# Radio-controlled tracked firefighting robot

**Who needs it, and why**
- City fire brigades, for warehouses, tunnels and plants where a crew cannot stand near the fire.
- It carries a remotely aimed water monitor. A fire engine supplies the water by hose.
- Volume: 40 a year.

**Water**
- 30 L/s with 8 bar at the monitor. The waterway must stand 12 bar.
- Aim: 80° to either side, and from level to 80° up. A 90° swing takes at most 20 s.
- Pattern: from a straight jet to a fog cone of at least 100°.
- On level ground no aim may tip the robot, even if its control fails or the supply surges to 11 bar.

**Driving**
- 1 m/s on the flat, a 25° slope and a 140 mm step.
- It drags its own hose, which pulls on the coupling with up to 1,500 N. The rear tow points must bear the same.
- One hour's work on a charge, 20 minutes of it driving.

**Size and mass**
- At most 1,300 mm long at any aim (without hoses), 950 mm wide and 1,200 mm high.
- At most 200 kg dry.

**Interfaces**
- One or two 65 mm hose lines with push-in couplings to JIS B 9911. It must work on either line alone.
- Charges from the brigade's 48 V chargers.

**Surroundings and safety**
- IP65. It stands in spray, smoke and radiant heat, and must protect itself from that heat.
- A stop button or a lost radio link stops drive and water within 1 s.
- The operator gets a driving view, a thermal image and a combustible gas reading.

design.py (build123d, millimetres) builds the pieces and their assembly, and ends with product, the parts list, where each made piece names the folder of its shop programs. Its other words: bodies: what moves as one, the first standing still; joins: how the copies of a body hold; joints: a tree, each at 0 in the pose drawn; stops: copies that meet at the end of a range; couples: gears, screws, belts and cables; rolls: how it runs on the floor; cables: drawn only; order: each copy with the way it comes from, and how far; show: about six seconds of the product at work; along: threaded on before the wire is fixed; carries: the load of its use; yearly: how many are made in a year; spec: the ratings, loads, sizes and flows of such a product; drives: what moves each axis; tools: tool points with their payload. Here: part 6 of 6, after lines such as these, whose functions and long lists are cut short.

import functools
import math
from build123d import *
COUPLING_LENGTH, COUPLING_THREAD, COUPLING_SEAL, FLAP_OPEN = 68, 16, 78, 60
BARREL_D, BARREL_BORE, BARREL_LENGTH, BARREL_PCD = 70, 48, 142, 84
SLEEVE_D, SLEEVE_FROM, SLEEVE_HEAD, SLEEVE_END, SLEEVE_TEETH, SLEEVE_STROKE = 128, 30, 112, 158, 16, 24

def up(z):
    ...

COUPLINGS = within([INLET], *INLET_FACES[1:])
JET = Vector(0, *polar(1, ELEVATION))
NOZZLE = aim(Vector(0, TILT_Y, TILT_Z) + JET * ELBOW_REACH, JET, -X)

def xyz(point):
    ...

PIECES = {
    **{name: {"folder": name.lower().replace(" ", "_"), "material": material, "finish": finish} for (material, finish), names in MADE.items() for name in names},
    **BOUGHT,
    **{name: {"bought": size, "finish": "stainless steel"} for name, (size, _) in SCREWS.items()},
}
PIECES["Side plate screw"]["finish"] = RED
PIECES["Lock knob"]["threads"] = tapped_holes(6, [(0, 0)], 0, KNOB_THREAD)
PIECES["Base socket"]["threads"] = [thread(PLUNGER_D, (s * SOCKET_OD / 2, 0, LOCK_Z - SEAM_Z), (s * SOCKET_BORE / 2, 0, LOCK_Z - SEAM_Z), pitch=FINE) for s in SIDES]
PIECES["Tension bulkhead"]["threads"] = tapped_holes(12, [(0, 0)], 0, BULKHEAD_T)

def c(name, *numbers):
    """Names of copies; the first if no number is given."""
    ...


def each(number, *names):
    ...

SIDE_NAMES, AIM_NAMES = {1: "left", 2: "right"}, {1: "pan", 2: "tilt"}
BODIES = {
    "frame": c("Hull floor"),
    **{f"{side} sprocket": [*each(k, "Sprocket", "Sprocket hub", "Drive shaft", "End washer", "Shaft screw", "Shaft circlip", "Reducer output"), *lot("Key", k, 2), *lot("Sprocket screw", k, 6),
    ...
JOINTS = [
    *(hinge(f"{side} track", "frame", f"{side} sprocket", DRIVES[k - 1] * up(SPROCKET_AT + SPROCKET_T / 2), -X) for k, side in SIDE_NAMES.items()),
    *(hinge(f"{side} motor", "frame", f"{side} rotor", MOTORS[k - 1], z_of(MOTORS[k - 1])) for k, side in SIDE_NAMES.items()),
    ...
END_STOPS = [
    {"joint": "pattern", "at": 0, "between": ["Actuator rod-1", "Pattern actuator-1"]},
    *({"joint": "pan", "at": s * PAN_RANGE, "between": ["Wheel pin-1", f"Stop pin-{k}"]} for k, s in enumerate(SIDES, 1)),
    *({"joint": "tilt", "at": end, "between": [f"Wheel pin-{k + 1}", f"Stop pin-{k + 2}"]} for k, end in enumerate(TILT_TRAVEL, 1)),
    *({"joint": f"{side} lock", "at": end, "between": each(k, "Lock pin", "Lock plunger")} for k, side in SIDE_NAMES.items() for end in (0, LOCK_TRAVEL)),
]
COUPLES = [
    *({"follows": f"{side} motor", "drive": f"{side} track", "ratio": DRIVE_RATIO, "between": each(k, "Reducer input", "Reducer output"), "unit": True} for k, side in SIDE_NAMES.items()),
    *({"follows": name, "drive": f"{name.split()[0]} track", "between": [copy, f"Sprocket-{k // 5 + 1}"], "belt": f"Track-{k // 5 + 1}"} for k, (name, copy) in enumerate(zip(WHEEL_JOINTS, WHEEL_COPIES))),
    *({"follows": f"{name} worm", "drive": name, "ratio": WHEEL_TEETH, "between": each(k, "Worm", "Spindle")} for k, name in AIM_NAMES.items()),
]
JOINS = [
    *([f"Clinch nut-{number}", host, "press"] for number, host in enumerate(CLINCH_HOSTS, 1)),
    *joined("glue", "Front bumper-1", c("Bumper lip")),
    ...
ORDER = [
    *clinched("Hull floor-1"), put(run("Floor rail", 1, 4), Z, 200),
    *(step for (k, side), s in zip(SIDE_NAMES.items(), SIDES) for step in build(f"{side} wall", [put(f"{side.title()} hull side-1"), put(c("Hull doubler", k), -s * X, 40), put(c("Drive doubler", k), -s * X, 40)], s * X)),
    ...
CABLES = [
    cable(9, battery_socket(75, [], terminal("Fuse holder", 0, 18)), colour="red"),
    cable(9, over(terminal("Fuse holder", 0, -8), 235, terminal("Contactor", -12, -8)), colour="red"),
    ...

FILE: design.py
product = {
    "name": "Tracked firefighting robot",
    "yearly": 40,
    "pieces": PIECES,
    "bodies": BODIES,
    "joins": JOINS,
    "joints": JOINTS,
    "couples": COUPLES,
    "stops": END_STOPS,
    "rolls": {"along": [0, 1, 0], "wheels": [[f"{side} track", f"Sprocket-{k}"] for k, side in SIDE_NAMES.items()], "driven_by": "left track"},  # the sprockets drive the tracks, and these lie on the floor
    "drives": [
        *({"joint": f"{side} track", "by": each(k, "Motor stator", "Motor rotor"), "rated": 68, "peak": 160, "speed": 720, "brake": True} for k, side in SIDE_NAMES.items()),
        *({"joint": name, "by": each(k, "Gearmotor", "Gearmotor shaft"), "rated": 32, "peak": 64, "speed": 6.4} for k, name in AIM_NAMES.items()),  # the worm needs an efficiency of 19% for the rated torque
        {"joint": "pattern", "by": each(1, "Pattern actuator", "Actuator rod"), "rated": 300, "peak": 450, "speed": 6},
        {"joint": "main valve", "by": each(1, "Main valve", "Valve ball"), "rated": 30, "peak": 30, "speed": 120},  # 63 W at the stem, 42% of what it draws
    ],
    "tools": [{"on": "Nozzle barrel-1", "at": xyz(NOZZLE * up(BARREL_LENGTH)), "payload_kg": 1}],  # the water in the nozzle; the jet passes through both axes
    "cables": CABLES,
    "order": ORDER,
    "show": [
        {"move": {"left track": 360, "right track": 360, "main valve": 90}, "seconds": 2},
        {"light": True, "move": {"pan": 45, "tilt": 40, "main valve": 0}, "seconds": 1.5},
        {"move": {"pattern": SLEEVE_STROKE, "pan": -45, "tilt": 12}, "seconds": 2},
        {"move": {"pattern": 0, "pan": 0, "tilt": 0}, "seconds": 1.5},
    ],
    "carries": [{"on": on, "newtons": 1500, "way": [0, -1, 0]} for on in (c("Coupling", 2), c("Tow lug", 1, 2))],  # a dragged hose, a tow line
    "spec": {
        "grams": 150000,
        "volts": 48,
        "ip": 65,
        "flows": [{"of": "water", "bar": 8, "in": xyz(COUPLINGS[1] * up(45)), "out": xyz(NOZZLE * Pos(28, 0, BARREL_LENGTH - 1)), "open": {joint: 0}, "shut": {joint: shut}, "bore": 4}
                  for joint, shut in (("right flap", -FLAP_OPEN), ("main valve", 90))],
        "loads": [{"in": name, "bar": 12} for name in each(1, "Inlet", "Feed pipe", "Elbow", "Return bend")] + [
            {"on": "Nozzle barrel-1", "newtons": 1200, "way": xyz(-JET)}, {"on": "Coupling-2", "newtons": 1500, "way": [-1, 0, 0]}],
    },
}
